We rent driverless trucks to factories and warehouses and pay for every repair ourselves. We need an autonomous pallet forklift for floor level: it picks up a loaded pallet, carries it and sets it down with no driver.

1. Volume is 200 a year. Price aim is €40,000 each, without site software.
2. Payload is 1,500 kg, centred 600 mm from the pallet's near edge.
3. Pallets are 800 × 1,200 mm to EN 13698, entered from the 800 side. The openings are 100 mm high and 227 mm wide, either side of a 145 mm centre block. Carry them with at least 90 mm of air underneath.
4. Speed is 1.5 m/s laden, on smooth concrete indoors, dry, 5 to 40 °C. Ramps reach 5% and are up to 10 m long.
5. Largest size is 1,900 mm long, 1,100 mm wide and 2,700 mm high. It must turn within a radius of 1,700 mm.
6. Empty mass is at most 500 kg, for upper floors.
7. It finds its way without floor markings, among goods stacked up to 2.1 m high.
8. People walk in the same aisles. It must stop laden within 1.2 m from full speed, ramps included, and meet ISO 3691-4.
9. It must refuse a load of 1,900 kg.
10. It runs six hours between charges. Our charging posts press two contacts against the truck's front, one 47 mm above the other, centred 156 mm above the floor, from chargers that we can set for any 48 V battery, at up to 50 A. A flat truck must also be chargeable by hand.
11. When a truck dies laden in an aisle, one fitter with hand tools must be able to lower the load, free the truck to roll and change its battery.
12. The maker should be an industrial vehicle builder with its own plate, sheet, tube, machining, welding, painting and assembly shops, and regular suppliers of castings, forgings, mouldings, gears, heat treatment, hydraulics, drives and electronics.

# The design

**What the pallet and the floor fix**

1. **Forks.** Lowered, their tops stand at 85 mm, 15 under the pallet's boards. Each is 175 wide with 200 between them, which leaves 27 mm to the centre block (21 at the heel gussets) and 25 outside. A lift of 120 brings the tops to 205 and puts 105 mm of air under the pallet.

2. **Load cases.** The drive wheel stands at y = 175, the raised rollers at 1,381 and the load's centre at 1,070.
   - The payload puts 14.7 × 311/1,206 = 3.8 kN on the drive wheel. The truck adds about 2.5, so just over 6 kN.
   - The two rollers share about 11.6 kN.
   - On an uneven floor one roller can take both shares, so the linkage is sized for double load on one side.

**Lifting 1.6 tonnes from inside a 65 mm fork**

3. **One cylinder and a linkage.** A cylinder in each fork would have to push its rocker with 21 kN. At 10 MPa that needs a 52 bore, about 62 outside, and a lowered fork has only 59 mm between its top plate and the 20 mm floor clearance. So one upright cylinder raises the load frame. Two bell cranks on a common tube push a rod through each fork, and the rods swing the rollers down. Cranks and upper links of 200 keep the frame upright.

4. **Hydraulics.** Payload and load frame weigh about 1,630 kg, or 16 kN. On a 50 bore (1,963 mm²) that is 8.1 MPa. At 40 mm/s the cylinder takes 4.7 l/min, and a stock 5 l/min pack gives it. The check valve holds the load without power. A pressure switch set to 9.8 MPa is to refuse overloads, and the relief valve is sealed at 11.

5. **Rods.** Lowered, a roller carrying 5.6 kN acts 134 from its pivot and the rod 35.5: 5.6 × 134/35.5 = 21 kN. A plain 32 mm bar, 894 between pins, buckles at 133 kN. The thinner stud and eye lower that, to an estimated 110. A right- and left-hand M24 stud levels each fork with both ends pinned.

6. **Load frame.** The forks are 6 mm S355 channels, with an estimated 130 MPa at rated load, still to be tested. Side plates of 15 and a 10 mm heel bar close the rods' thrust within the load frame. The rockers are cast steel, because cheeks, lugs and the rib across the slot then form one piece without welds. Pins are hardened 42CrMo4 in dry bushes, so the linkage needs no grease. Each roller runs on two 6204 bearings at 2.9 kN apiece, or 5.8 with both shares on one roller, under their static rating of about 6.5.

**Grip that grows with the load**

7. **One steered drive wheel.** Two driven wheels steered by speed difference would put the turning centre on their own axle, and the fixed rollers 1,206 behind would scrub sideways. A wheel that steers 90° each way puts the turning centre on the roller axle.

8. **Rigid drive unit, sprung casters.** Starting laden on 5% takes about 1.6 kN: 0.93 for the slope, 0.37 for rolling and 0.3 to accelerate. On 6.2 kN that needs a friction of 0.26. A sprung drive wheel held at 2.5 kN would need 0.64. So the drive unit is bolted to the frame and the two casters only steady it.

9. **Traction.** A 1.5 kW servo gives 4.8 N m. Through 24:1 that is 115 N m less losses, 105 rated and 260 peak. At 3,000 rpm the 230 wheel runs at 1.5 m/s. The start needs 1,600 × 0.115 = 184 N m. Holding speed up the ramp takes 150, above the rating, but a 10 m ramp lasts 7 seconds.

10. **Brake.** 16 N m × 24 = 384 N m, or 3.3 kN at the tyre. That slows 1,900 kg at 1.75 m/s²: 0.64 m on the level, 0.9 m down a 5% ramp. It has two stages, and the second comes late on a light truck, to keep it from tipping. On a laden truck a scanner's trip cuts the drive's torque and sets both stages at once. The margin is thin and has to be tested.

11. **Steering.** Turning the laden tyre on the spot takes about 0.7 × 6,200 × 0.075/4 = 81 N m. A 400 W servo through 200:1 gives 200 at 90°/s. A crossed roller bearing carries wheel load and moment. Its seat and the steering reducer's pilot are milled in one set-up, so the gear mesh needs no setting.

**Seeing over goods and round corners**

12. **Navigation.** A scanner on the body's top would face stacked goods. A column 200 wide lifts its window above 2,330.

13. **People.** Two safety scanners in the front corners look ahead and along the flanks, and a rubber switch edge wraps the front. Nothing safety-rated looks ahead of the forks, so travel forks first is held to 0.3 m/s.

**Six hours, and a dead truck in an aisle**

14. **Battery.** 330 W × 6 h = 1,980 Wh. A lithium iron phosphate pack of 51.2 V, 40 Ah holds 2,048 and weighs 24 kg. Lead-acid, half usable at 35 Wh/kg, would weigh about 113 and use up nearly the whole mass allowance. Two copper bars meet the posts, and a socket in the rear wall serves a flat truck.

15. **Access.** Four screws free the front cover, which draws off forward even with a load on. Behind it are the brake's hand release, the lowering knob, the fuses and the battery.

16. **Cables and hose.** Electrics sit on one plate with two lidded ducts. The drive motor's cables hang down the steering axis, where they only twist. A loop between the frames follows the lift. One hose feeds the cylinder.

**Making 200 a year to the price**

- Frames, forks and covers are laser-cut, bent or rolled steel, welded and powder coated. Cast frames or moulded covers would need tooling that 200 a year repays slowly.
- Pin bores in the welded frames are reamed in line after welding, where needed through 42 mm access holes.
- The console hood is vacuum formed ABS on a single tool. Small guards and clips are printed in nylon.
- Bought: motors, gearboxes, slewing bearing, wheels, cylinder, power pack, battery, drives, scanners and controls.

**Order of assembly**

1. Weld the frames, fit the drive posts last in a jig, ream and coat. Press the bushes into the linkage.
2. Pin rollers and rods to the rockers, and the rockers into the forks. Fit lever and cylinder.
3. Fit corner scanners and bumper. Join the two frames and add the casters.
4. Lower the finished drive unit onto its posts, then level the forks at the studs.
5. Fit power pack, wired electrical plate and column.
6. Fit skirt, battery, console and covers. Test the stop circuit and overload cut-off.

**Check against the brief**

- Volume: about four trucks a week, which the processes chosen suit; the hours per truck have to be worked out. Price: not costed; stock drive parts, one cylinder and laser-cut work serve it.
- Payload: worked through above; to be proved by test.
- Pallet entry: met, 15 mm above the forks. Air underneath: 105 mm at full lift, but the pump stops sooner: at 100 if the link half covers the upper switch, at 86 if its edge trips it. The switch's gap must be set to keep 90.
- Speed: met on the level, 1.5 m/s drive end first. 5% ramp: to be tested. The start is within the peak torque, but full speed takes 1.3 kN × 1.5 m/s = 1.95 kW from a 1.5 kW motor, whose torque curve must allow that, or it must grow.
- Size: met at 1,714 long (of 1,900), 991 wide over the stop button (1,100) and 2,383 high (2,700). Turning radius: met, about 1,490 with forks lowered (1,700).
- Mass: about 400 kg estimated; to be weighed.
- Navigation over 2.1 m goods: met by height, 2,330 against 2,100; to be tested on site.
- Stopping: to be tested. Down a 5% ramp the brake needs 0.9 m, which leaves 0.3 m, or 0.2 s at full speed, for scanner and brake to act. An estimated 80 ms for the scanner, 20 for the controller and 60 for the brake take 0.16 × 1.5 = 0.24 m, so 1.14 m in all, and 0.88 on the level. For that the tyre needs a friction of up to 3.3/6.2 = 0.53. The drive can't make this stop: its peak gives 260/0.115 = 2.26 kN, which on 5% leaves 1.19 − 0.49 = 0.7 m/s² and takes 1.6 m, or about 1.25 with the help of rolling drag. Whether the goods stay put on the pallet has to be tested too.
- ISO 3691-4: missed on the blind side ahead of the forks, the weak point; the rest is to be assessed. Before release it must get a third safety scanner; where that can see past a carried pallet, and what it adds to the price, has to be worked out.
- Refusing 1,900 kg: to be tested. The cut-off leans on the linkage's friction. Without any, the switch's 9.8 MPa stops at 9.8 × 1,963/9.81 − 130 = 1,830 kg, where 10.5 would lift 1,970. With the estimated friction 10.5 MPa lifts 1,800 kg, load frame included, so 9.8 stops at 9.8 × 1,800/10.5 − 130 = 1,550 kg of payload, and 1,500 kg needs 10.5 × 1,630/1,800 = 9.5 MPa. The test must therefore also show that a full load still rises, and that the switch's scatter stays within the 3% left on either side.
- Six hours: missed once the battery ages. The reserve is only 3%, and a third safety scanner, at 6 W like the other two, halves it: 336 W × 6 h = 2,016 of 2,048 Wh. At 80% of its capacity the pack lasts 4.9 h, so one of about 2,016/0.8 = 2,520 Wh must go in.
- Charging posts: met in height (156), pitch (47) and current (80 A contactor for 50); the bumper stands 11 mm ahead of the bars, so the buyer must say whether the posts reach past it. Hand charging: met by the 50 A socket.
- Recovery by one fitter: to be tested; release, knob and battery lie behind one cover. How to turn a dead drive wheel straight has to be worked out.
- Temperature: to be tested.
- Maker: steelwork suits its shops, castings, gears and hood its suppliers; the printed nylon still needs one.

The model still lacks the third safety scanner and the larger battery.

Trade-offs still open:
- With the forks lowered, only 2 mm separate rod and fork top; weld distortion must stay within that.
- From rest against a 5 mm sill the rollers need about 6 kN and the drive gives 2.3, so sills must be crossed rolling; the buyer has yet to say if there are any.
- The stop button stands 15 mm proud of its guard, whose horns must grow if passing goods press it.

design.py (build123d, millimetres) builds the pieces and their assembly, and ends with product, the parts list, where each made piece names the folder of its shop programs. Its other words: bodies: what moves as one, the first standing still; joins: how the copies of a body hold; joints: a tree, each at 0 in the pose drawn; stops: copies that meet at the end of a range; loops: pins that close a linkage; couples: gears, screws, belts and cables; rolls: how it runs on the floor; springs: their two ends; cables: drawn only; order: each copy with the way it comes from, and how far; show: about six seconds of the product at work; along: threaded on before the wire is fixed; carries: the load of its use; yearly: how many are made in a year; spec: the ratings, loads, sizes and flows of such a product; drives: what moves each axis; tools: tool points with their payload; unit: two parts of one bought reducer or screw. Part 1 of 5:

FILE: design.py
"""Driverless low-lift pallet truck, 1,500 kg, with its forks raised. The skirt's front is at y = 0; the forks point to +y."""

from functools import cache
from itertools import cycle
from math import acos, asin, atan2, cos, degrees, hypot, pi, radians, sin, tan

from build123d import *


# Plans: half width, front, large radius, its sweep, corner radius
BODY_HALF, PANEL_HALF = 443, 450
BODY_PLAN = (BODY_HALF, 0, 300, 40, 105)
BASE_PLAN = (445, -3, 700, 17, 45)
HOOD_PLAN = (440, 3, 290, 41, 112)
LAND = 6  # straight between two rolled radii

# Drive frame
BASE_Z, BASE_T = 40, 8
FLOOR_Z = BASE_Z + BASE_T
WALL_Y, WALL_T, WALL_TOP = 335, 4, 1192
WALL_BACK = WALL_Y + WALL_T
WING_Y, WING_TOP = 395, 900
DECK_Z, DECK_T, DECK_IN = 250, 15, 160
LUG_T, LUG_GAP = 8, 22
GRIP = LUG_GAP + 2 * LUG_T
CHEEK_Y, CHEEK_TOP = 200, 745
BEAM, BEAM_WALL, BEAM_Z, BEAM_HALF = 60, 5, 275, 220
SHELF_Z, SHELF_T, RIB_X, RIB_T = 950, 8, 140, 6
STAY_T, STAY_H, STAY_Z, STAY_HALF = 10, 30, 1145, 80
CASTER_X, CASTER_Y, CASTER_H, CASTER_D, TRAIL = 299, 225, 190, 100, 35
CASTER_PIVOT, CASTER_SWING, CASTER_SEATS = (-45, -105), (-4.5, 8.5), (-80, -22)  # the wheel drops 6 and rises 12
CASTER_HOLES, CASTER_ROOM, BRACKET_T, LINER_T = (80, 60), 92, 6, 3
HOSE_HOLE, FORK_HOLE, GROMMET_D = (-110, 415), (110, 560), 36
ACCESS_D = 42  # ways for the reamer and the pins, in line with the pivots

# Forks and lift linkage; points are (y, z) with the forks raised
LIFT, LOWERED = 120, 85
HEEL_Y, BACK_T, BACK_TOP = 470, 8, 1100
BACK_Y = HEEL_Y - BACK_T
FORK_L, FORK_W, FORK_H, FORK_T, FORKS_OVER = 1220, 175, 65, 6, 550
FORK_X, FORK_TOP = (FORKS_OVER - FORK_W) / 2, LOWERED + LIFT
FORK_Z, TIP_Y = FORK_TOP - FORK_H, HEEL_Y + FORK_L
NOSE_L, NOSE_H, NOSE_T, TIP_W = 120, 42, 5, 76
SIDE_T, SIDE_IN, SIDE_Y, HEAD_Z, HEEL_BAR_Z, HEEL_BAR_W, HEEL_BAR_T = 15, 266, 389, 780, 135, 90, 10
HEEL_L, HEEL_TAPER, COLLAR_W, COLLAR_PLAY = 100, 60, 12, 0.8
GUSSET_L, GUSSET_H, GUSSET_T, GUSSET_FOOT, GUSSET_TIP = 160, 48, 6, 60, 8
CONDUIT_D, CONDUIT_WALL, CONDUIT_Z, CONDUIT_L = 12, 1.5, 186, 1065
ARM, LINK_T = 200, 20
ROCKER, ROCKER_W, ROCKER_CHEEK, ROCKER_R, ROCKER_WEB, TOE_R = 135, 131, 16, 18, 20, 20
ROCKER_RIB, ROCKER_RIB_TAPER, ROCKER_SLOT_R = 45, 20, 10
CRANK_ARM, CRANK_ANGLE, ROCKER_ARM, ROCKER_ANGLE = 55, -96, 36, 94  # these arms keep the forks level within 0.3
ROLLER_D, ROLLER_W, DOUBLER_T = 80, 93, 15
SHAFT, LINK_END, RAM_END, RAM_FOOT, ROCKER_PIVOT = (422, 225), (422, 750), (375, 750), (375, 365), (1300, 148)
SWING = degrees(asin(LIFT / 2 / ARM))
DROOP = degrees(asin((ROCKER_PIVOT[1] - ROLLER_D / 2) / ROCKER))
PIN_D, PIN_PLAY, BUSH_D, SHAFT_D, TUBE_D, LEVER_BUSH_D = 20, 0.04, 23, 25, 54, 32
HEEL_PIN_D, HEEL_BUSH_D, HEEL_BUSH_L, TOE_PIN_D, TOE_BUSH_D, TOE_BUSH_L = 25, 28, 15, 22, 25, 20  # two bushes share a rod's 21 kN at each end
CLEVIS_W, TOE_W = LUG_GAP + 2 * HEEL_BUSH_L, LUG_GAP + 2 * TOE_BUSH_L
SPRING_PIN_D, SPRING_PIN_L, PRESS, LEAD = 5, 36, 0.04, 0.5
PIN_FLANGE_D, PIN_FLANGE_T, KEEPER_R, PULLER = 40, 4, 15, (8, 14, 18)  # puller: thread, its depth, the hole's depth
SUNK_HEAD = {6: 13.44, 8: 17.92}  # ISO 10642
CLINCH = {4: (5.4, 7.9, 2), 5: (6.4, 8.7, 2), 6: (8.7, 11, 4)}  # hole, body and height of self-clinching nuts
ROD_D, ROD_THREAD, EYE_L, EYE_H, EYE_NECK, EYE_D = 32, (24, 35, 45), 250, 26, 23, 36  # thread, its depth, the hole's depth
CLEVIS_L, CLEVIS_ROOT, CLEVIS_ROOT_R, CLEVIS_R, CLEVIS_WAIST, HEEL_LOCK_L = 75, 47, 8.5, 20, 14, 62
ADJUSTER_THREAD, ADJUSTER_HEX, ADJUSTER_FLATS, ENGAGED, ROD_NUT_FLATS, ROD_NUT_T = 45, 15, 27, 25, 36, 12
BEARING_D, BEARING_W = 47, 14  # 6204
LIFT_SWITCH_Y, LIFT_SWITCH_DZ = 305, 42

# Pallet flap; it stands 40 proud of the heel, and switches in the first 16 of that
FLAP_HINGE, FLAP_STOP, FLAP_SWITCH, FLAP_SWING = (450, 400), (447, 368), (435, 290), 12
FLAP_T, FLAP_HALF, FLAP_FACE, FLAP_PIN_D, FLAP_PIN_L = 2, 53, 468, 8, 120
YOKE_T, YOKE_HALF, YOKE_Y, FLAP_ZS = 4, 58, 411, (281, 412)
COIL_D, COIL_WIRE, COIL_FREE, COIL_TURNS, COIL_Z = 14, 1.25, 65, 12, 335  # 1 N/mm
COIL_L = FLAP_FACE - FLAP_T - YOKE_Y - YOKE_T

# Steered drive unit
STEER_Y, WHEEL_D, WHEEL_W, HUB_D, WHEEL_PCD = 175, 230, 75, 180, 80
AXLE_Z = WHEEL_D / 2
GEAR_Z, GEAR_T, MODULE, GEAR_TEETH, PINION_TEETH, PINION_T, BACKLASH = 285, 20, 3, 100, 20, 26, 0.15
SLEW_BORE, SLEW_D, SLEW_T, SLEW_SINK, SHIM_T = 115, 240, 28, 8.6, 3  # RU178X
INNER_HOLES, OUTER_HOLES = (139, 12), (217, 12)  # circle and count
SLEW_Z = GEAR_Z + GEAR_T + SHIM_T
PLATE_T, SEAT_D, SEAT_DEPTH, PLATE_BORE = 20, SLEW_D + 0.15, 2, 180
PLATE_Z = SLEW_Z + SLEW_T - SEAT_DEPTH
PLATE_TOP = PLATE_Z + PLATE_T
FLANGE_T, MOTOR_PCD, MOTOR_PILOT, MOTOR_L = 26, 145, 110, 270
MOTOR_Z = SLEW_Z + SLEW_T + FLANGE_T
LAY_X, HELICAL_RATIO, BEVEL_RATIO, REDUCER_RATIO = 75, 4, 6, 40
PINION_ANGLE, SERVO_PCD, SERVO_L = 216, 70, 135
REDUCER_W, REDUCER_PILOT, REDUCER_PCD, REDUCER_FLANGE, REDUCER_L = 90, 80, 100, 8, 100
REDUCER_SHAFT_L, REDUCER_SHOULDER, REDUCER_THREAD = 48, 12, 19  # the stock shaft 22 x 48 of a size 90 reducer, tapped M8
POCKET_W, POCKET_R, POCKET_DEPTH = REDUCER_W + 2, 8.5, 12
REDUCER_Z = PLATE_TOP - POCKET_DEPTH
PINION_BORE, PINION_HUB_D = 22, 40
KEY_W, KEY_L, KEY_FLOOR, KEYWAY_TOP = 6, 28, 7.5, 13.8  # DIN 6885
PINION_Z = GEAR_Z - (PINION_T - GEAR_T) / 2
PINION_L = REDUCER_Z - REDUCER_SHOULDER - PINION_Z
PEG_D, PEG_L, PEG_R, PEG_ANGLE, STEER_RANGE = 16, 40, 130, 102, 90
POST_D, POST_L, POST_THREAD, POST_HOLE = 36, PLATE_Z - DECK_Z, 30, 36
POSTS, FRONT_HOLE = [(FORK_X, 165), (206, 70)], (142, 50)  # the right pair of posts; the way of the leads to the skirt

# Skirt, light strip and bumper
SKIRT_T, SKIRT_TOP, SKIRT_BACK, RAKE = 3, 316, 304, 11  # heights at the front; the strip rises to the rear by RAKE
SLOT_TOP, SLOT_X, NOTCH_TOP, NOTCH_ANGLES = 88, 135, 120, (42, 70)
SCAN_R, SCAN_BEARING, SCAN_ANGLE = 59, 56, 45  # a scanner's place from the corner's centre, and the way it faces
SCAN_W, SCAN_TOP, SCAN_SCREW_X, SCAN_SCREW_Z, FLANK_X = 80, 147, 25, 120, 401  # it looks back along the flank outside FLANK_X
STRIP_Z, STRIP_H, STRIP_T, STRIP_BACK, CARRIER_Z, CARRIER_T = 266, 40, 4, 220, 260, 1
RAIL_Z, RAIL_T, BUMPER_T = 23, 3, 18
CONTACT_W, CONTACT_H, CONTACT_T, CONTACT_Z = 184, 93, 12, 156
BAR_L, BAR_W, BAR_T, BAR_PITCH, BAR_HOLES, CONTACT_HOLES = 150, 22, 6, 47, 125, (168, 24)
SLEEVE_NECK, SLEEVE_D, SLEEVE_Y = 12, 16, 10.1
SKIRT_LUG_X, SKIRT_LUG_Y, SKIRT_LUG_REACH, SKIRT_LUG_T = 205, 260, 24, 4

# Covers and console
COVER_T, COVER_PLAY, COVER_GAP = 1.5, 0.3, 1
COVER_INSET = SKIRT_T - COVER_PLAY - COVER_T
COVER_HALF, FRAME_HALF = BODY_HALF - COVER_INSET, BODY_HALF - SKIRT_T
LIP_T, LIP_ZS, LIP_RAKE, COVER_RIB_Z, COVER_RIB_W, COVER_RIB_T = 2, (294, 332), 16, 690, 28, 2
FRAME_T, FRAME_Z, FRAME_FLANGE, RIM_FRONT, RIM_R = 2, 1020, 30, 75, 200
SPACER_L, SEAL_W, SEAL_T = 30, 10, 4
SLOPE, RIM_Z, HOOD_H, HOOD_CHAMFER, HOOD_T, CONSOLE_T = 18, 1059, 27, 32, 3.6, 2  # the hood thins from a sheet of 4
HOOD_TRIM, TAPE_T, SHOULDER_V, SHOULDER_W, SHOULDER_T = 1, 0.15, 140, 38, 1.5
PANEL_T, PANEL_Z, PANEL_BACK = 3, SLOT_TOP, BACK_Y - 25  # what doesn't lift stays a finger's room from the backrest
SCREEN_W, SCREEN_H, SCREEN_V, SWITCH_V, SOCKET_V = 220, 180, 216, 214, 330
SWITCH_X, SWITCH_PITCH, SWITCH_HOLE = 175, 60, 22.5  # IEC 60947-5-1 mounting hole
STOP_Y, STOP_Z, GUARD_D, GUARD_L, GUARD_FLOOR, GUARD_SCREWS = 230, 1030, 70, 70, 42, 52

# Column
COLUMN_W, COLUMN_T, COLUMN_BACK, COLUMN_TOP, FOOT_T, COLUMN_CAP_T = 200, 2, PANEL_BACK - 1, 2225, 8, 8
FACE_Z, FACE_PLAY, COLUMN_FRONT_T = 1202, 0.5, 4  # the face begins just above the console
COLUMN_Y, COLUMN_SIDE = WALL_BACK + STAY_T, COLUMN_W / 2 - COLUMN_T - FACE_PLAY
COLUMN_MID = (COLUMN_Y + COLUMN_BACK) / 2
LEVEL_Z, LEVEL_T, LEVEL_HOLES, FOOT_HOLES, LIDAR_HOLES = 2287, 4, (210, 64), (232, 56), (120, 60)
LIDAR_LEAD_X = 40
LAMP_Y, LAMP_Z, LAMP_L, LAMP_W, LAMP_T, CLIP_ZS, CLIP_HOLES = COLUMN_BACK - 34, 1735, 325, 24, 12, (1830, 1992), 40
HOLDER_Z, HOLDER_T, PENDANT_Y, PENDANT_W, PENDANT_H, PENDANT_T, HANDLE_W, HANDLE_L = 1420, 2, COLUMN_Y - 87, 104, 108, 75, 46, 114
AERIAL_X, AERIAL_Y, AERIAL_Z, AERIAL_L, TAB_T = 148, 359, 1150, 162, 4

# Battery, power pack and electrical plate
BATTERY_X, BATTERY_W, BATTERY_D, BATTERY_H, TRAY_T, TRAY_SCREW_Y = 310, 172, 200, 400, 2, 112
PAD_T, KNOB_D, HANDLE_X, BATTERY_PLUG = 3, 36, 64, (-64, 80, 30)
PACK_Y, PACK_HOLES, PACK_HALF, VALVE_Z, GAUGE_D, GAUGE_L = 225, 110, 44, 165, 27, 55
VALVE_PLUG, GAUGE_PLUG, PACK_LEAD_Z = (0, -82, VALVE_Z + 32), (26, 0, GAUGE_L - 10), 490
FAN_X, FAN_Z, FAN_HOLES = -320, 695, 82.5
MOUNT_Y, MOUNT_T, MOUNT_HALF, MOUNT_ZS, MOUNT_TONGUE = 322, 3, 425, (750, 1134), (-70, 455)
MOUNT_HOLES = [(-390, 765), (390, 765), (-390, 1122), (390, 1122), (-52, 470)]
DUCT, DUCT_WALL, DUCT_HALF, DUCT_Z, DOWN_X, DUCT_GAP = 60, 2, 415, 980, 58, 20  # one duct runs across the plate, one down its tongue
DOWN_ZS, LOOM_HOLE = (MOUNT_TONGUE[1], DUCT_Z - DUCT / 2 - 3), (DOWN_X, 860)
PUMP_DROP, STEERING_DROP, BATTERY_DROP, DROP_CLIP_Z = -350, -171, 292, 790  # x where leads leave the cross duct downward
LEAD_CLIP_D, LOOM_CLIP_D, CLIP_BAND, CLIP_REACH, CHEEK_CLIPS = 18, 25, 1.5, 9, [(255, 727), (215, 445)]
GUIDE_Z, GUIDE_T, GUIDE_HALF = 940, 3, 25
BOARD_X, BOARD_Z, BOARD_W, BOARD_H, BOARD_T, BOARD_HOLES, BOARD_STANDOFF = 80, 1080, 130, 100, 1.6, (120, 90), 10
CLAMP_H, CLAMP_ZS, LOOP_Z, SKIRT_CLAMP_Z, DECK_CLAMP, VALVE_CLAMP = 12, (1260, 1600, 2100), 600, 215, (290, 85), (-380, 560)
UNITS = {  # side of its duct, place along that, width, height, depth, cooling fins, sockets
    "Pump contactor": ("under", -388, 50, 70, 60, 0, "out coil in"),
    "Branch fuses": ("under", -313, 50, 100, 35, 0, "steering switched converter live pump"),
    "Steering drive": ("under", -223, 80, 140, 40, 6, "motor feedback plus minus logic CAN torque"),
    "Traction drive": ("under", -98, 120, 150, 60, 9, "logic_out CAN_out torque_out feedback logic CAN torque motor minus plus"),
    "Converter": ("under", 154, 98, 160, 38, 7, "plus minus key computer safety drives board lidar"),
    "Main contactor": ("under", 254, 50, 70, 60, 0, "coil bridge_out bridge_in in fuses drive"),
    "Precharge unit": ("under", 321, 32, 80, 40, 0, "out in coil"),
    "Fuse holder": ("under", 379, 32, 100, 35, 0, "diode battery out"),
    "Navigation computer": ("over", -320, 180, 80, 55, 12, "supply CAN battery radio safety lidar screen pendant"),
    "Safety controller": ("over", -146, 112, 90, 60, 0, "supply computer left_scanner right_scanner bumper stop speed angle torque main precharge "
                                                        "requests valve pressure pump pilot charge left_keys right_keys brake"),
    "Radio": ("over", -32, 60, 60, 30, 0, "computer"),
    "Speaker": ("over", 190, 60, 60, 35, 0, "in"),
    "Isolator": ("over", 290, 60, 60, 55, 0, "contactor fuses in"),
    "Charging socket": ("over", 376, 50, 60, 50, 0, "plus minus pilot"),
    "Charge contactor": ("beside", 708, 50, 70, 60, 0, "out coil bar"),
    "Charge diode": ("beside", 632, 50, 70, 40, 3, "out socket contactor"),
    "Negative bar": ("beside", 525, 112, 40, 35, 0, "battery traction pump bar socket steering converter"),
}

UP, DOWN, RIGHT, LEFT, REAR, FRONT = (0, 0, 1), (0, 0, -1), (1, 0, 0), (-1, 0, 0), (0, 1, 0), (0, -1, 0)
SIDES = (-1, 1)
LOW = (Align.CENTER, Align.CENTER, Align.MIN)


# ---------------------------------------------------------------- drawing aids

def polar(r, angle, about=(0, 0)):
    return about[0] + r * cos(radians(angle)), about[1] + r * sin(radians(angle))


def ring(pcd, count, start=0, about=(0, 0)):
    return [polar(pcd / 2, start + 360 * k / count, about) for k in range(count)]


def grid(pitches, about=(0, 0)):
    return [(about[0] + i * pitches[0] / 2, about[1] + j * pitches[1] / 2) for i in SIDES for j in SIDES]


def spot(point, way=UP, across=None):
    """A place whose z axis points along way."""
    return Location(Plane(point, x_dir=across, z_dir=way))


def drill(points, way, d, depth, point=False):
    """Holes that enter at the points and go along way; point leaves the drill's cone."""
    with Locations([spot(p, way) for p in points]):
        Cylinder(d / 2, depth, align=LOW, mode=Mode.SUBTRACT)
        if point:
            with Locations((0, 0, depth)):
                Cone(d / 2, 0, 0.3 * d, align=LOW, mode=Mode.SUBTRACT)


def bore(points, way, d, depth):
    """Reamed holes with a lead-in at both mouths."""
    drill(points, way, d, depth)
    with Locations([spot(p, way) for p in points]):
        Cone(d / 2 + LEAD, d / 2, LEAD, align=LOW, mode=Mode.SUBTRACT)
        with Locations((0, 0, depth - LEAD)):
            Cone(d / 2, d / 2 + LEAD, LEAD, align=LOW, mode=Mode.SUBTRACT)


def pin_seat(y, z, keeper=0):
    """A link pin's bore in a lug, and the M5 hole of its keeper screw at that angle."""
    bore([(0, y, z)], RIGHT, PIN_D, LUG_T)
    drill([(0, *polar(KEEPER_R, keeper, (y, z)))], RIGHT, 5, LUG_T)


def boss(points, way, d, length):
    with Locations([spot(p, way) for p in points]):
        Cylinder(d / 2, length, align=LOW)


def block(xs, ys, zs, mode=Mode.ADD):
    with Locations((min(xs), min(ys), min(zs))):
        Box(abs(xs[1] - xs[0]), abs(ys[1] - ys[0]), abs(zs[1] - zs[0]), align=Align.MIN, mode=mode)


def outline(*corners):
    """A sketch through corners (u, v), or (u, v, radius)."""
    with BuildSketch() as sketch:
        Polygon(*[c[:2] for c in corners], align=None)
        for u, v, r in [c for c in corners if len(c) > 2 and c[2]]:
            fillet(sketch.vertices().sort_by_distance((u, v, 0))[0], r)
    return sketch.sketch


def oblong(us, vs, r=0):
    return outline((us[0], vs[0], r), (us[1], vs[0], r), (us[1], vs[1], r), (us[0], vs[1], r))


def lobes(*circles):
    """The outline that a band takes round circles (u, v, radius), listed anticlockwise."""
    normals = [degrees(atan2(b[1] - a[1], b[0] - a[0]) - acos((a[2] - b[2]) / hypot(b[0] - a[0], b[1] - a[1]))) for a, b in zip(circles, circles[1:] + circles[:1])]
    with BuildSketch() as sketch:
        with BuildLine():
            for k, (here, there) in enumerate(zip(circles, circles[1:] + circles[:1])):
                CenterArc(here[:2], here[2], normals[k - 1], (normals[k] - normals[k - 1]) % 360)
                Line(polar(here[2], normals[k], here), polar(there[2], normals[k], there))
        make_face()
    return sketch.sketch


def stop_slot(pivot, pin, d, angles):
    """A curved slot whose ends stop a pin of diameter d when it has turned by these angles about the pivot."""
    radius, start = hypot(pin[0] - pivot[0], pin[1] - pivot[1]), degrees(atan2(pin[1] - pivot[1], pin[0] - pivot[0]))
    short = degrees(0.5 / radius)
    with BuildSketch() as sketch:
        with BuildLine() as path:
            CenterArc(pivot, radius, start + angles[0] + short, angles[1] - angles[0] - 2 * short)
        SlotArc(path.wire(), d + 1)
    return sketch.sketch


def folded(path, t, r):
    """The section of a bent sheet: one face follows the path, and the metal lies to its left."""
    heads = [atan2(b[1] - a[1], b[0] - a[0]) for a, b in zip(path, path[1:])]
    near, far = [], []
    for p, before, after in zip(path, heads[:1] + heads, heads + heads[-1:]):
        turn = (after - before + pi) % (2 * pi) - pi
        radii = (0, 0) if not turn else (r + t, r) if turn > 0 else (r, r + t)
        near.append((*p, radii[0]))
        far.append((*polar(t / cos(turn / 2), degrees(before + turn / 2) + 90, p), radii[1]))
    return outline(*near, *far[::-1])


def centres(shape):
    """Centres of the large and the corner radius on the right of a plan."""
    half, front, large, sweep, corner = shape
    flat = half - corner - (large - corner) * sin(radians(sweep)) - LAND * cos(radians(sweep))
    return (flat, front + large), polar(LAND, sweep, polar(large - corner, sweep - 90, (flat, front + large)))


def plan(shape, inset, back):
    """The body seen from above: a flat front that sweeps into the sides."""
    half, front, large, sweep, corner = shape
    first, second = centres(shape)
    with BuildSketch() as sketch:
        with BuildLine():
            wide = CenterArc(first, large - inset, -90, sweep)
            tight = CenterArc(second, corner - inset, sweep - 90, 90 - sweep)
            side = Line(tight @ 1, (half - inset, back))
            land = Line(wide @ 1, tight @ 0)
            mirror([wide, land, tight, side], Plane.YZ)
            Line((-first[0], front + inset), wide @ 0)
            Line((inset - half, back), side @ 1)
        make_face()
    return sketch.sketch


def band(shape, inset, t, back):
    """A strip of thickness t that runs round the front and the sides."""
    return plan(shape, inset, back) - plan(shape, inset + t, back + 1)


def sloping(z, angle):
    """A plane that rises to the rear from the height z at the front."""
    return Plane((0, 0, z), x_dir=RIGHT, z_dir=(0, -sin(radians(angle)), cos(radians(angle))))


def wrap(inset, t, back, low, high):
    """A sheet rolled to the body's plan between two planes, with edges square to its skin."""
    with BuildPart() as core:
        along_z(plan(BODY_PLAN, inset, back), 0, 1300)
        split(bisect_by=low, keep=Keep.TOP)
        split(bisect_by=high, keep=Keep.BOTTOM)
    return Solid.thicken(Shell([f for f in core.faces() if abs(f.normal_at().Z) < 0.01 and f.normal_at().Y < 0.5]), -t)


def along_x(sketch, x0, x1, mode=Mode.ADD):
    """Extrudes a sketch in (y, z)."""
    extrude(Plane.YZ.offset(x0) * sketch, x1 - x0, dir=RIGHT, mode=mode)


def along_y(sketch, y0, y1, mode=Mode.ADD):
    """Extrudes a sketch in (x, z)."""
    extrude(Plane.XZ.offset(-y0) * sketch, y1 - y0, dir=REAR, mode=mode)


def along_z(sketch, z0, z1, mode=Mode.ADD):
    """Extrudes a sketch in (x, y)."""
    extrude(Plane.XY.offset(z0) * sketch, z1 - z0, dir=UP, mode=mode)


def turned(*profile, mode=Mode.ADD):
    """Revolves a profile of (diameter, z) about z."""
    revolve(Plane.XZ * outline(*[(p[0] / 2, *p[1:]) for p in profile]), Axis.Z, mode=mode)


def hexagon(flats):
    with BuildSketch() as sketch:
        RegularPolygon(flats / 2, 6, major_radius=False)
    return sketch.sketch


def box_section(size, wall):
    """Square tube to EN 10219."""
    half = size / 2
    return oblong((-half, half), (-half, half), 2 * wall) - oblong((wall - half, half - wall), (wall - half, half - wall), wall)


def gear(teeth):
    """Involute teeth of 20 degrees, one of them centred on +x."""
    pitch = MODULE * teeth / 2
    base, tip, root = pitch * cos(radians(20)), pitch + MODULE, pitch - 1.25 * MODULE
    involute = lambda r: degrees(tan(acos(base / r)) - acos(base / r))
    half = lambda r: degrees((pi * MODULE / 2 - BACKLASH) / 2 / pitch) + involute(pitch) - involute(max(r, base))
    start = max(base, root)
    radii = [start + (tip - start) * (k / 4) ** 1.5 for k in range(5)]
    with BuildSketch() as sketch:
        with BuildLine():
            for mid in [360 * k / teeth for k in range(teeth)]:
                for s in SIDES:
                    Spline(*[polar(r, mid + s * half(r)) for r in radii])
                    if start > root:
                        Line(polar(root, mid + s * half(root)), polar(start, mid + s * half(root)))
                CenterArc((0, 0), tip, mid - half(tip), 2 * half(tip))
                CenterArc((0, 0), root, mid + half(root), 360 / teeth - 2 * half(root))
        make_face()
    return sketch.sketch


# ---------------------------------------------------------------- places that pieces share

LEVER_PIVOT, LINK_PIVOT = polar(ARM, 180 + SWING, SHAFT), polar(ARM, 180 + SWING, LINK_END)
CRANK_PIN, ROCKER_PIN = polar(CRANK_ARM, CRANK_ANGLE), polar(ROCKER_ARM, ROCKER_ANGLE)
ROD_HEEL = polar(CRANK_ARM, SWING + CRANK_ANGLE, SHAFT)
ROD_TOE, AXLE = polar(ROCKER_ARM, ROCKER_ANGLE - DROOP, ROCKER_PIVOT), polar(ROCKER, -DROOP, ROCKER_PIVOT)
ROD_L = hypot(ROD_TOE[0] - ROD_HEEL[0], ROD_TOE[1] - ROD_HEEL[1])
ROD_TILT = degrees(atan2(ROD_TOE[1] - ROD_HEEL[1], ROD_TOE[0] - ROD_HEEL[0]))
FORK_IN = FORK_W / 2 - FORK_T
PIVOT_LOCK, AXLE_LOCK, SHAFT_LOCK = FORK_IN - DOUBLER_T / 2, (ROCKER_W - ROCKER_CHEEK) / 2, SIDE_IN + SIDE_T + 3
PINION_XY = polar(MODULE * (GEAR_TEETH + PINION_TEETH) / 2, PINION_ANGLE)
REDUCER_HOLES = ring(REDUCER_PCD, 4, 45, PINION_XY)
CASTER_AXLE = (TRAIL, CASTER_D / 2 - CASTER_H)
ALL_POSTS = [(s * x, y) for x, y in POSTS for s in SIDES]
CONDUIT_X = FORK_X - FORK_IN + CONDUIT_D / 2
CORNER = centres(BODY_PLAN)[1]
SCAN_BACK = polar(SCAN_W / 2, SCAN_ANGLE + 90, polar(SCAN_R, SCAN_BEARING - 90, CORNER))
HOOD_PLANE = sloping(RIM_Z, SLOPE)
HOOD_L = WALL_Y / cos(radians(SLOPE))
CONSOLE_Z = HOOD_H + 0.1
CONSOLE_TOP = CONSOLE_Z + CONSOLE_T
RIM_TOP = CONSOLE_Z - SPACER_L
SWITCH_XS = sorted(s * (SWITCH_X + k * SWITCH_PITCH) for s in SIDES for k in range(3))
STUDS = [(s * x, v) for s in SIDES for x, v in ((180, 75), (370, 150), (370, 315))]
SPACERS = [(s * 120, 60) for s in SIDES]
SCREEN_HOLES = grid((SCREEN_W - 14, SCREEN_H - 60), (0, SCREEN_V))
CONSOLE_SCREWS = [(s * x, 1174) for s in SIDES for x in (220, 370)]
FRAME_SCREWS = [(s * (FRAME_HALF - FRAME_FLANGE / 2), z) for s in SIDES for z in (985, 1125)]
COVER_SCREWS = [(280, 392), (280, 1100)]  # in each flank, to the lip and to the console frame
PANEL_SCREWS = [(375, z) for z in (140, 500, 860)]
STAY_SCREWS = [(s * 60, STAY_Z) for s in SIDES]
FACE_SCREWS = [(COLUMN_Y + 13, z) for z in (1330, 1615, 1900, 2185)]
CLIP_SCREWS = [(LAMP_Y + s * CLIP_HOLES / 2, z) for s in SIDES for z in CLIP_ZS]
HOLDER_SCREWS = [(s * 30, HOLDER_Z + 95) for s in SIDES]
TRAY_SCREWS = [(BATTERY_X + s * 25, TRAY_SCREW_Y) for s in SIDES]
STRAP_SCREW = (BATTERY_X, DECK_Z + TRAY_T + BATTERY_H + 22)
LUG_SCREWS = [(SKIRT_LUG_X, SKIRT_T + SKIRT_LUG_REACH), (BODY_HALF - SKIRT_T - SKIRT_LUG_REACH, SKIRT_LUG_Y)]
BUMPER_SCREW_Z, BUMPER_LEAD = 31, (110, 18)
BUMPER_SCREWS = [*[((x, BASE_PLAN[1], BUMPER_SCREW_Z), REAR) for x in (-170, 170)], *[((s * BASE_PLAN[0], y, BUMPER_SCREW_Z), (-s, 0, 0)) for s in SIDES for y in (130, 300)]]
STRIP_LEAD = (FRONT_HOLE[0], STRIP_Z + 9)
AERIAL_LEADS = [(s * 118, STAY_Z) for s in SIDES]
GUIDE_SCREWS = [(s * 14, GUIDE_Z - 40) for s in SIDES]
CROSS_DUCT_SCREWS, DOWN_DUCT_SCREWS = (-380, -130, 130, 380), (490, 700, 915)
CROSS_DUCT, DOWN_DUCT = spot((0, MOUNT_Y, DUCT_Z), FRONT, RIGHT), spot((DOWN_X, MOUNT_Y, 0), FRONT, UP)
DROP_CLIPS = [spot((x, MOUNT_Y, DROP_CLIP_Z), FRONT, RIGHT) for x in (PUMP_DROP, BATTERY_DROP)]
LEAD_CLIP_HOLE, LOOM_CLIP_HOLE = LEAD_CLIP_D / 2 + CLIP_REACH, LOOM_CLIP_D / 2 + CLIP_REACH


def where(at, point=(0, 0, 0)):
    return tuple((at * Pos(point)).position)


def on_plate(name):
    """A unit stands with its sockets toward its duct."""
    side, along, _, h = UNITS[name][:4]
    away = DUCT / 2 + DUCT_GAP + h / 2
    x, z, across = {"under": (along, DUCT_Z - away, RIGHT), "over": (along, DUCT_Z + away, LEFT), "beside": (DOWN_X - away, along, DOWN)}[side]
    return spot((x, MOUNT_Y, z), FRONT, across)


def unit_screws(name):
    w, h = UNITS[name][2:4]
    return grid((w + 12, h - 20)) if w * h > 10000 else [(s * (w / 2 + 6), 0) for s in SIDES]


def unit_sockets(name):
    """The mouth of each socket on a unit's edge."""
    _, _, w, h, _, _, names = UNITS[name]
    across = min(len(names.split()), w // 16)
    return {key: ((k % across - (across - 1) / 2) * 16, h / 2 + 10, 12 + k // across * 16) for k, key in enumerate(names.split())}


def unit_windows(side):
    return [(along - w / 2, along + w / 2) for row, along, w, *_ in UNITS.values() if row == side]


UNIT_SCREWS = [where(on_plate(name), (u, v, 0))[::2] for name in UNITS for u, v in unit_screws(name)] + GUIDE_SCREWS
DUCT_SCREWS = [*[(x, DUCT_Z) for x in CROSS_DUCT_SCREWS], *[(DOWN_X, z) for z in DOWN_DUCT_SCREWS]]
KNOB_HOLES = [where(on_plate(name))[::2] for name in ("Isolator", "Charging socket")]
SPEAKER_AT = where(on_plate("Speaker"))[::2]
SPEAKER_HOLES = ring(32, 8, 0, SPEAKER_AT) + [SPEAKER_AT]


# ---------------------------------------------------------------- drive frame, MIG welded

@cache
def make_base_plate():
    with BuildPart() as part:
        along_z(plan(BASE_PLAN, 0, WALL_Y), BASE_Z, FLOOR_Z)
        along_z(oblong((-156, 156), (22, 500), 110), BASE_Z, FLOOR_Z, Mode.SUBTRACT)  # room for the drive wheel
        for s in SIDES:  # room for the casters
            along_z(oblong((s * CASTER_X - CASTER_ROOM, s * CASTER_X + CASTER_ROOM), (CASTER_Y - CASTER_ROOM, 600), CASTER_ROOM - 2), BASE_Z, FLOOR_Z, Mode.SUBTRACT)
        drill([(*BUMPER_LEAD, BASE_Z)], UP, 10, BASE_T)  # bumper lead
    return part.part


@cache
def make_bulkhead():
    """The frame's rear wall, with two wings that carry the side panels."""
    wing, shoulder = PANEL_HALF - PANEL_T, RIM_Z + WALL_Y * tan(radians(SLOPE))
    with BuildPart() as part:
        along_z(folded([(-wing, WING_Y), (-wing, WALL_Y), (wing, WALL_Y), (wing, WING_Y)], WALL_T, 5), SLOT_TOP, WING_TOP)
        foot = [(wing - 15, BASE_Z), (wing - 15, FLOOR_Z), (FLANK_X, FLOOR_Z, 4), (FLANK_X, SLOT_TOP)]  # notched for the scanners' view
        along_y(outline(*foot, *[(-p[0], *p[1:]) for p in foot[::-1]]), WALL_Y, WALL_BACK)
        top = [(FRAME_HALF, WING_TOP), (FRAME_HALF, shoulder), (FRAME_HALF - 30, WALL_TOP)]
        along_y(outline(*top, *[(-x, z) for x, z in top[::-1]]), WALL_Y, WALL_BACK)
        for s in SIDES:
            along_y(oblong(sorted((s * (wing - 15), s * (wing + 9))), (WING_TOP, WING_TOP + 8), 3), WALL_Y, WALL_BACK, Mode.SUBTRACT)  # bend relief
            for zs in ((92, 238), (628, 752)):  # slots for crank and link
                along_y(oblong((s * FORK_X - 12, s * FORK_X + 12), zs, 3), WALL_Y, WALL_BACK, Mode.SUBTRACT)
            drill([(s * wing, y, z) for y, z in PANEL_SCREWS], (-s, 0, 0), CLINCH[6][0], WALL_T)
        y, z = RAM_FOOT  # notches in line with the cylinder's foot pin
        along_x(oblong((y - ACCESS_D / 2, y + 2 * ACCESS_D), (z - ACCESS_D / 2, z + ACCESS_D / 2), 20), -wing, wing, Mode.SUBTRACT)
        for k in range(-3, 4):  # fan grille
            reach = 40 - 2 * k * k
            along_y(oblong((FAN_X - reach, FAN_X + reach), (FAN_Z + 12 * k - 3.5, FAN_Z + 12 * k + 3.5), 3), WALL_Y, WALL_BACK, Mode.SUBTRACT)
        for d, places in ((GROMMET_D, [HOSE_HOLE, FORK_HOLE, LOOM_HOLE]), (7.5, STAY_SCREWS), (8.7, MOUNT_HOLES), (6, FRAME_SCREWS),
                          (CLINCH[6][0], [STRAP_SCREW]), (4, CONSOLE_SCREWS + grid((FAN_HOLES, FAN_HOLES), (FAN_X, FAN_Z))), (10, AERIAL_LEADS),
                          (KNOB_D + 2, KNOB_HOLES), (7, SPEAKER_HOLES)):
            drill([(x, WALL_Y, z) for x, z in places], REAR, d, WALL_T)
    return part.part


@cache
def make_cheek():
    """Four of these carry the lever and the upper links."""
    under = DECK_Z - DECK_T
    with BuildPart() as part:
        along_x(outline((110, FLOOR_Z), (WALL_Y, FLOOR_Z), (WALL_Y, CHEEK_TOP), (CHEEK_Y, CHEEK_TOP, 30), (CHEEK_Y, under), (110, under)), 0, LUG_T)
        for zs in ((280, 430), (460, 610)):
            along_x(oblong((230, 305), zs, 25), 0, LUG_T, Mode.SUBTRACT)
        pin_seat(*LEVER_PIVOT)
        pin_seat(*LINK_PIVOT)
        drill([(0, y, z) for y, z in CHEEK_CLIPS], RIGHT, 5, LUG_T)
        drill([(0, LIFT_SWITCH_Y, LINK_PIVOT[1] + s * LIFT_SWITCH_DZ) for s in SIDES], RIGHT, 12, LUG_T)  # M12 x 1
    return part.part


@cache
def make_deck():
    """Carries two posts, a caster, and the battery or the power pack."""
    notch = FORK_X + GRIP / 2
    with BuildPart() as part:
        along_z(outline((DECK_IN, 14, 8), (260, 14, 20), (400, 125, 20), (400, 190, 20), (436, 215, 20), (436, WALL_Y), (notch, WALL_Y), (notch, CHEEK_Y), (DECK_IN, CHEEK_Y)), 0, DECK_T)
        drill([(BATTERY_X, PACK_Y, 0)], UP, 90, DECK_T)
        drill([(x, y, 0) for x, y in TRAY_SCREWS + grid((PACK_HOLES, PACK_HOLES), (BATTERY_X, PACK_Y))], UP, 8, DECK_T)
        drill([(x, y, 0) for x, y in LUG_SCREWS], UP, 6, DECK_T)
    return part.part


@cache
def make_drive_post():
    """Four carry the drive unit. They are welded to the decks last, screwed to a jig plate that holds their tops in one plane."""
    with BuildPart() as part:
        boss([(0, 0, 0)], UP, POST_D, POST_L)
        drill([(0, 0, POST_L)], DOWN, 12, POST_THREAD)  # M12
        drill([(0, 0, POST_L)], DOWN, 10.2, POST_HOLE, point=True)
    return part.part


@cache
def make_caster_bracket():
    """A U that hangs under the deck, above the line of the lever's pins."""
    high = DECK_Z - DECK_T - CASTER_H
    with BuildPart() as part:
        along_y(folded([(-75, high), (-75, 0), (75, 0), (75, high)], BRACKET_T, 8), -45, 45)
        drill([(x, y, 0) for x, y in grid(CASTER_HOLES)], UP, 8, BRACKET_T)
    return part.part


def scan_liner():
    """The rear wall of a scanner's recess; the scanner is screwed to its middle face."""
    normal = polar(1, SCAN_ANGLE + 90)
    with BuildPart() as part:
        along_z(folded([(SLOT_X - 4, SKIRT_T + 1), polar(-50, SCAN_ANGLE, SCAN_BACK), polar(46, SCAN_ANGLE, SCAN_BACK), (FLANK_X, WALL_Y - 0.5)], LINER_T, 4), FLOOR_Z, SCAN_SCREW_Z + 12)
        drill([(*polar(s * SCAN_SCREW_X, SCAN_ANGLE, SCAN_BACK), SCAN_SCREW_Z) for s in SIDES], (*normal, 0), 4.5, LINER_T)
    return part.part


@cache
def make_right_scan_liner():
    with BuildPart() as part:
        add(scan_liner())
    return part.part


@cache
def make_left_scan_liner():
    with BuildPart() as part:
        add(scan_liner())
        mirror(about=Plane.YZ, mode=Mode.REPLACE)
    return part.part


@cache
def make_bumper_rail():
    with BuildPart() as part:
        along_z(band(BASE_PLAN, -RAIL_T, RAIL_T, WALL_Y), RAIL_Z, FLOOR_Z)
        for point, inward in BUMPER_SCREWS:
            drill([point], -Vector(inward), 5.5, RAIL_T)
        drill([(BUMPER_LEAD[0], BASE_PLAN[1], BUMPER_SCREW_Z)], FRONT, 8, RAIL_T)  # bumper lead
    return part.part


@cache
def make_cross_beam():
    """Takes the cylinder's thrust into the cheeks."""
    with BuildPart() as part:
        along_x(box_section(BEAM, BEAM_WALL), -BEAM_HALF, BEAM_HALF)
    return part.part


@cache
def make_foot_lug():
    """A pair holds the cylinder's foot."""
    y, z = RAM_FOOT
    with BuildPart() as part:
        along_x(outline((WALL_BACK, BEAM_Z + BEAM), (y + 22, BEAM_Z + BEAM), (y + 22, z + 22, 20), (WALL_BACK, z + 22)), 0, LUG_T)
        pin_seat(y, z, 180)
    return part.part


@cache
def make_shelf():
    """Roofs the lift and carries the column."""
    half = PANEL_HALF - PANEL_T
    with BuildPart() as part:
        along_z(outline((-half, WALL_BACK), (half, WALL_BACK), (half, PANEL_BACK - PANEL_T, 6), (-half, PANEL_BACK - PANEL_T, 6)), 0, SHELF_T)
        along_z(oblong((-80, 80), (COLUMN_MID - 25, COLUMN_MID + 25), 15), 0, SHELF_T, Mode.SUBTRACT)
        drill([(x, y, 0) for x, y in grid(FOOT_HOLES, (0, COLUMN_MID))], UP, 8, SHELF_T)
    return part.part


@cache
def make_column_rib():
    """Two stiffen the bulkhead from the cross beam to the shelf."""
    foot, top = BEAM_Z + BEAM, SHELF_Z - SHELF_T
    with BuildPart() as part:
        along_x(outline((WALL_BACK, foot), (408, foot, 5), (408, 390, 20), (388, 425, 20), (388, 880, 20), (430, 915, 5), (430, top), (WALL_BACK, top)), 0, RIB_T)
        drill([(0, *RAM_FOOT)], RIGHT, ACCESS_D, RIB_T)
    return part.part


@cache
def make_column_stay():
    """Braces the column against the bulkhead."""
    with BuildPart() as part:
        Box(2 * STAY_HALF, STAY_T, STAY_H)
        drill([(x, STAY_T / 2, 0) for x, _ in STAY_SCREWS], FRONT, 6.6, STAY_T)
    return part.part


@cache
def make_aerial_tab():
    """Welded behind the bulkhead."""
    root = WALL_BACK - AERIAL_Y
    with BuildPart() as part:
        along_x(folded([(14, 0), (root, 0), (root, -28)], TAB_T, 4), -14, 14)
        along_z(oblong((-14, 14), (2 * root, 14), 8), -28, 0, Mode.INTERSECT)
        drill([(0, 0, 0)], DOWN, 12.5, TAB_T)
    return part.part


# ---------------------------------------------------------------- load frame, MIG welded

@cache
def make_back_plate():
    """The load's backrest; even lowered it reaches past the shelf, and so shuts the linkage in."""
    half, window = SIDE_IN + SIDE_T, YOKE_HALF - YOKE_T
    with BuildPart() as part:
        along_y(outline((-half, HEEL_BAR_Z, 4), (half, HEEL_BAR_Z, 4), (half, BACK_TOP, 30), (-half, BACK_TOP, 30)), 0, BACK_T)
        for s in SIDES:  # ways for the push rods; the plate runs on under them, along the heel bar
            along_y(oblong((s * FORK_X - FORK_IN + 1, s * FORK_X + FORK_IN - 1), (HEEL_BAR_Z + HEEL_BAR_T, FORK_TOP - FORK_T - 1), 10), 0, BACK_T, Mode.SUBTRACT)
        along_y(oblong((-window, window), (FORK_TOP - 15, FLAP_ZS[1] + 6), 4), 0, BACK_T, Mode.SUBTRACT)  # for the flap
    return part.part


@cache
def make_side_plate():
    with BuildPart() as part:
        along_x(outline((BACK_Y, HEEL_BAR_Z), (BACK_Y, HEAD_Z + BEAM), (SIDE_Y, HEAD_Z + BEAM, 10), (SIDE_Y, HEEL_BAR_Z, 3)), 0, SIDE_T)
        bore([(0, *SHAFT)], RIGHT, SHAFT_D, SIDE_T)
        drill([(0, *LINK_END), (0, *RAM_FOOT)], RIGHT, ACCESS_D, SIDE_T)
    return part.part


@cache
def make_heel_bar():
    """Carries the forks' pull to the side plates, which take the push rods' thrust."""
    with BuildPart() as part:
        along_z(oblong((-SIDE_IN, SIDE_IN), (BACK_Y - HEEL_BAR_W, BACK_Y)), 0, HEEL_BAR_T)
    return part.part


@cache
def make_head_beam():
    with BuildPart() as part:
        along_x(box_section(BEAM, BEAM_WALL), -SIDE_IN, SIDE_IN)
        drill([(0, -BEAM / 2, 0)], REAR, 6, BEAM_WALL)  # vent
    return part.part


@cache
def make_ram_lug():
    """Reaches round the head beam, so that the cylinder's thrust enters the beam's walls edgewise."""
    (y, z), front, top = RAM_END, BACK_Y - BEAM, HEAD_Z + BEAM + COLLAR_W
    with BuildPart() as part:
        along_x(outline((front - COLLAR_W, top, 15), (y - 24, z + 20, 20), (y - 24, z - 24, 22), (BACK_Y, z - 24), (BACK_Y, top)), 0, LUG_T)
        along_x(oblong((front, BACK_Y + BEAM), (HEAD_Z, HEAD_Z + BEAM + COLLAR_PLAY), 8), 0, LUG_T, Mode.SUBTRACT)
        pin_seat(y, z)
    return part.part


@cache
def make_link_lug():
    """Hangs under the head beam."""
    y, z = LINK_END
    with BuildPart() as part:
        along_x(outline((y - 24, HEAD_Z, 4), (y - 24, z - 24, 22), (BACK_Y, z - 24), (BACK_Y, HEAD_Z)), 0, LUG_T)
        pin_seat(y, z)
    return part.part


@cache
def make_fork():
    """A channel that enters the 100 opening of an EN 13698 pallet; its walls reach lower at the rocker's pivot, and at the heel, where they pull on the heel bar."""
    half, neck, flat, under = FORK_W / 2, TIP_Y - NOSE_L, FORK_IN - 8, FORK_TOP - FORK_T
    pivot, low = ROCKER_PIVOT[0], ROCKER_PIVOT[1] - ROCKER_R
    with BuildPart() as part:
        along_y(folded([(half, low), (half, FORK_TOP), (-half, FORK_TOP), (-half, low)], FORK_T, 8), HEEL_Y, neck)
        heel = [(HEEL_Y + HEEL_L + HEEL_TAPER, FORK_Z), (HEEL_Y + HEEL_L, HEEL_BAR_Z), (HEEL_Y, HEEL_BAR_Z)]
        along_x(outline((HEEL_Y, low), (pivot - 45, low), (pivot - 105, FORK_Z), *heel), -half, half, Mode.SUBTRACT)
        along_x(outline((pivot + 45, low), (neck, low), (neck, under - NOSE_H), (neck - 90, FORK_Z), (pivot + 105, FORK_Z)), -half, half, Mode.SUBTRACT)
        nose = [(flat - 4, neck), (flat - 4, neck + 7, 3), (half, neck + 7, 3), (TIP_W / 2, TIP_Y, 14)]
        along_z(outline(*nose, *[(-p[0], *p[1:]) for p in nose[::-1]]), under, FORK_TOP)
        along_z(oblong((-52, 52), (ROCKER_PIVOT[0] + ROCKER - 50, ROCKER_PIVOT[0] + ROCKER + 50), 12), under, FORK_TOP, Mode.SUBTRACT)  # over the roller
        along_z(oblong((-TOE_W / 2 - 4, TOE_W / 2 + 4), (ROCKER_PIVOT[0] - 28, ROCKER_PIVOT[0] + 36), 8), under, FORK_TOP, Mode.SUBTRACT)  # over the rocker's lugs
        bore([(-half, *ROCKER_PIVOT)], RIGHT, PIN_D, FORK_W)
    return part.part


@cache
def make_heel_gusset():
    """Doubles a fork's inboard wall where it pulls on the heel bar; it runs out high on the wall, where the fork's bending is least."""
    with BuildPart() as part:
        along_x(outline((0, 0), (GUSSET_FOOT, 0, 20), (GUSSET_L, GUSSET_H - GUSSET_TIP, 3), (GUSSET_L, GUSSET_H, 3), (0, GUSSET_H)), -GUSSET_T / 2, GUSSET_T / 2)
    return part.part


@cache
def make_fork_nose():
    """Closes the fork's tip and carries its sensor."""
    neck, under = TIP_Y - NOSE_L, FORK_TOP - FORK_T
    with BuildPart() as part:
        along_z(folded([(FORK_W / 2, neck + 3), (TIP_W / 2 - 2, TIP_Y - 2), (2 - TIP_W / 2, TIP_Y - 2), (-FORK_W / 2, neck + 3)], NOSE_T, 6), under - NOSE_H, under)
        drill([(0, TIP_Y - 2, under - NOSE_H / 2)], FRONT, 12, NOSE_T)  # M12 x 1
    return part.part

@cache
def make_conduit():
    """Keeps a tip sensor's cable off the floor and away from the push rod."""
    with BuildPart() as part:
        boss([(0, 0, 0)], REAR, CONDUIT_D, CONDUIT_L)
        drill([(0, 0, 0)], REAR, CONDUIT_D - 2 * CONDUIT_WALL, CONDUIT_L)
    return part.part


@cache
def make_doubler():
    """Thickens the fork's wall at the rocker's pivot."""
    with BuildPart() as part:
        along_x(oblong((-40, 40), (-ROCKER_R, 24), 5), -DOUBLER_T / 2, DOUBLER_T / 2)
        bore([(-DOUBLER_T / 2, 0, 0)], RIGHT, PIN_D, DOUBLER_T)
        drill([(0, 0, -ROCKER_R)], UP, SPRING_PIN_D, 42)
    return part.part


@cache
def make_pallet_flap():
    """The pallet presses its tongue; the right wing then passes in front of the switch."""
    low, high = FLAP_ZS
    top_edge, vane = FLAP_HINGE[0] - 12, FLAP_SWITCH[0] + 8
    with BuildPart() as part:
        along_z(folded([(FLAP_HALF, top_edge), (FLAP_HALF, FLAP_FACE), (-FLAP_HALF, FLAP_FACE), (-FLAP_HALF, top_edge)], FLAP_T, 2), low, high)
        along_x(outline((top_edge, high, 6), (vane, low, 3), (FLAP_FACE + 1, low), (FLAP_FACE + 1, high)), -FLAP_HALF, FLAP_HALF, Mode.INTERSECT)
        along_x(folded([(HEEL_Y + 40, FORK_TOP), (FLAP_FACE, low - 10), (FLAP_FACE, low)], FLAP_T, 2), -36, 36)
        drill([(-FLAP_HALF, *FLAP_HINGE)], RIGHT, FLAP_PIN_D + 0.4, 2 * FLAP_HALF)
        along_x(stop_slot(FLAP_HINGE, FLAP_STOP, FLAP_PIN_D + PRESS, (0, FLAP_SWING)), -FLAP_HALF, FLAP_HALF, Mode.SUBTRACT)
        drill([(0, FLAP_FACE, COIL_Z)], FRONT, 8.7, FLAP_T)
    return part.part


@cache
def make_flap_yoke():
    """Carries the flap's hinge, stop, spring and switch; it is welded on its outer faces only."""
    with BuildPart() as part:
        along_z(folded([(-YOKE_HALF, BACK_Y), (-YOKE_HALF, YOKE_Y), (YOKE_HALF, YOKE_Y), (YOKE_HALF, BACK_Y)], YOKE_T, 4), FLAP_SWITCH[1] - 16, FLAP_ZS[1])
        drill([(-YOKE_HALF, *FLAP_HINGE), (-YOKE_HALF, *FLAP_STOP)], RIGHT, FLAP_PIN_D, 2 * YOKE_HALF)
        drill([(YOKE_HALF, *FLAP_SWITCH)], LEFT, 12, YOKE_T)  # M12 x 1
        drill([(0, YOKE_Y, COIL_Z)], REAR, 8.7, YOKE_T)
    return part.part


@cache
def make_flap_spring():
    # a coil, drawn as the tube that it fills
    with BuildPart() as part:
        turned((COIL_D - 2 * COIL_WIRE, 0), (COIL_D, 0), (COIL_D, COIL_L), (COIL_D - 2 * COIL_WIRE, COIL_L))
    return part.part


# ---------------------------------------------------------------- lift linkage

@cache
def make_lever_tube():
    half = SIDE_IN - 1
    with BuildPart() as part:
        end = [(30, half - 30), (LEVER_BUSH_D, half - 30), (LEVER_BUSH_D, half - 0.5), (LEVER_BUSH_D + 1, half), (TUBE_D, half)]
        turned(*end, *[(d, -z) for d, z in end[::-1]])
    return part.part


@cache
def make_crank():
    """A bell crank: the long arm bears on the drive frame, the short one pushes a rod. A fillet of 6 on each face holds it on the tube."""
    y, z = CRANK_PIN
    with BuildPart() as part:
        along_x(lobes((0, 0, 36), (-ARM, 0, 24)), -LINK_T / 2, LINK_T / 2)
        along_x(lobes((0, 0, 36), (y - 10, z, 20), (y, z, 22)), -LINK_T / 2, LINK_T / 2)
        fillet(part.edges().filter_by(Axis.X).sort_by_distance((0, -36, -36))[0], 10)
        drill([(-LINK_T / 2, 0, 0)], RIGHT, TUBE_D + 0.4, LINK_T)
        bore([(-LINK_T / 2, -ARM, 0)], RIGHT, BUSH_D, LINK_T)
        bore([(-LINK_T / 2, y, z)], RIGHT, HEEL_PIN_D, LINK_T)
        drill([(0, y - HEEL_LOCK_L / 2, z)], REAR, SPRING_PIN_D, HEEL_LOCK_L)
    return part.part


@cache
def make_upper_link():
    with BuildPart() as part:
        along_x(lobes((0, 0, 20), (-ARM, 0, 20)), -LINK_T / 2, LINK_T / 2)
        bore([(-LINK_T / 2, 0, 0), (-LINK_T / 2, -ARM, 0)], RIGHT, BUSH_D, LINK_T)
    return part.part


@cache
def make_clevis():
    """Its waist passes 8 clear of the lever tube, and so leaves room for the cranks' welds."""
    half = CLEVIS_W / 2
    neck = [(0, CLEVIS_WAIST), (CLEVIS_ROOT, CLEVIS_WAIST, 12), (CLEVIS_ROOT + 10, CLEVIS_R, 6), (CLEVIS_L, CLEVIS_R)]
    with BuildSketch() as side:
        add(outline(*[(p[0], -p[1], *p[2:]) for p in neck], *neck[::-1]))
        Circle(CLEVIS_R)
        fillet(side.vertices().sort_by(Axis.X)[:2], 12)
    with BuildPart() as part:
        along_x(side.sketch, -half, half)
        along_z(oblong((-LUG_GAP / 2, LUG_GAP / 2), (-40, CLEVIS_ROOT), CLEVIS_ROOT_R), -CLEVIS_R, CLEVIS_R, Mode.SUBTRACT)
        bore([(-half, 0, 0)], RIGHT, HEEL_BUSH_D, CLEVIS_W)
        drill([(0, CLEVIS_L, 0)], FRONT, ROD_THREAD[0], CLEVIS_L - CLEVIS_ROOT + CLEVIS_ROOT_R)  # M24, left-hand
    return part.part


ADJUSTER_Y = CLEVIS_L - ENGAGED + ADJUSTER_THREAD
PUSH_ROD_Y = ADJUSTER_Y + ADJUSTER_HEX + ADJUSTER_THREAD - ENGAGED
PUSH_ROD_L = ROD_L - EYE_L - PUSH_ROD_Y


@cache
def make_push_rod():
    """A strut without a neck, which buckles at five times its load; the adjuster in its end sets the fork level with both ends pinned."""
    thread, thread_depth, hole_depth = ROD_THREAD
    with BuildPart() as part:
        boss([(0, 0, 0)], DOWN, ROD_D, PUSH_ROD_L)
        drill([(0, 0, 0)], DOWN, thread, thread_depth)  # M24
        drill([(0, 0, 0)], DOWN, 21, hole_depth, point=True)
    return part.part


@cache
def make_rod_eye():
    """Its neck passes between the fork's top and the rocker's pivot; its tail is bevelled for the weld."""
    with BuildPart() as part:
        neck = [(-EYE_L, EYE_H / 2 - 4), (4 - EYE_L, EYE_H / 2), (-70, EYE_H / 2, 100), (-40, EYE_NECK / 2, 100), (0, EYE_NECK / 2)]
        along_x(outline(*neck, *[(p[0], -p[1], *p[2:]) for p in neck[::-1]]), -LINK_T / 2, LINK_T / 2)
        boss([(-LINK_T / 2, 0, 0)], RIGHT, EYE_D, LINK_T)
        bore([(-LINK_T / 2, 0, 0)], RIGHT, TOE_PIN_D, LINK_T)
        drill([(0, 0, -EYE_D / 2)], UP, SPRING_PIN_D, EYE_D)
    return part.part
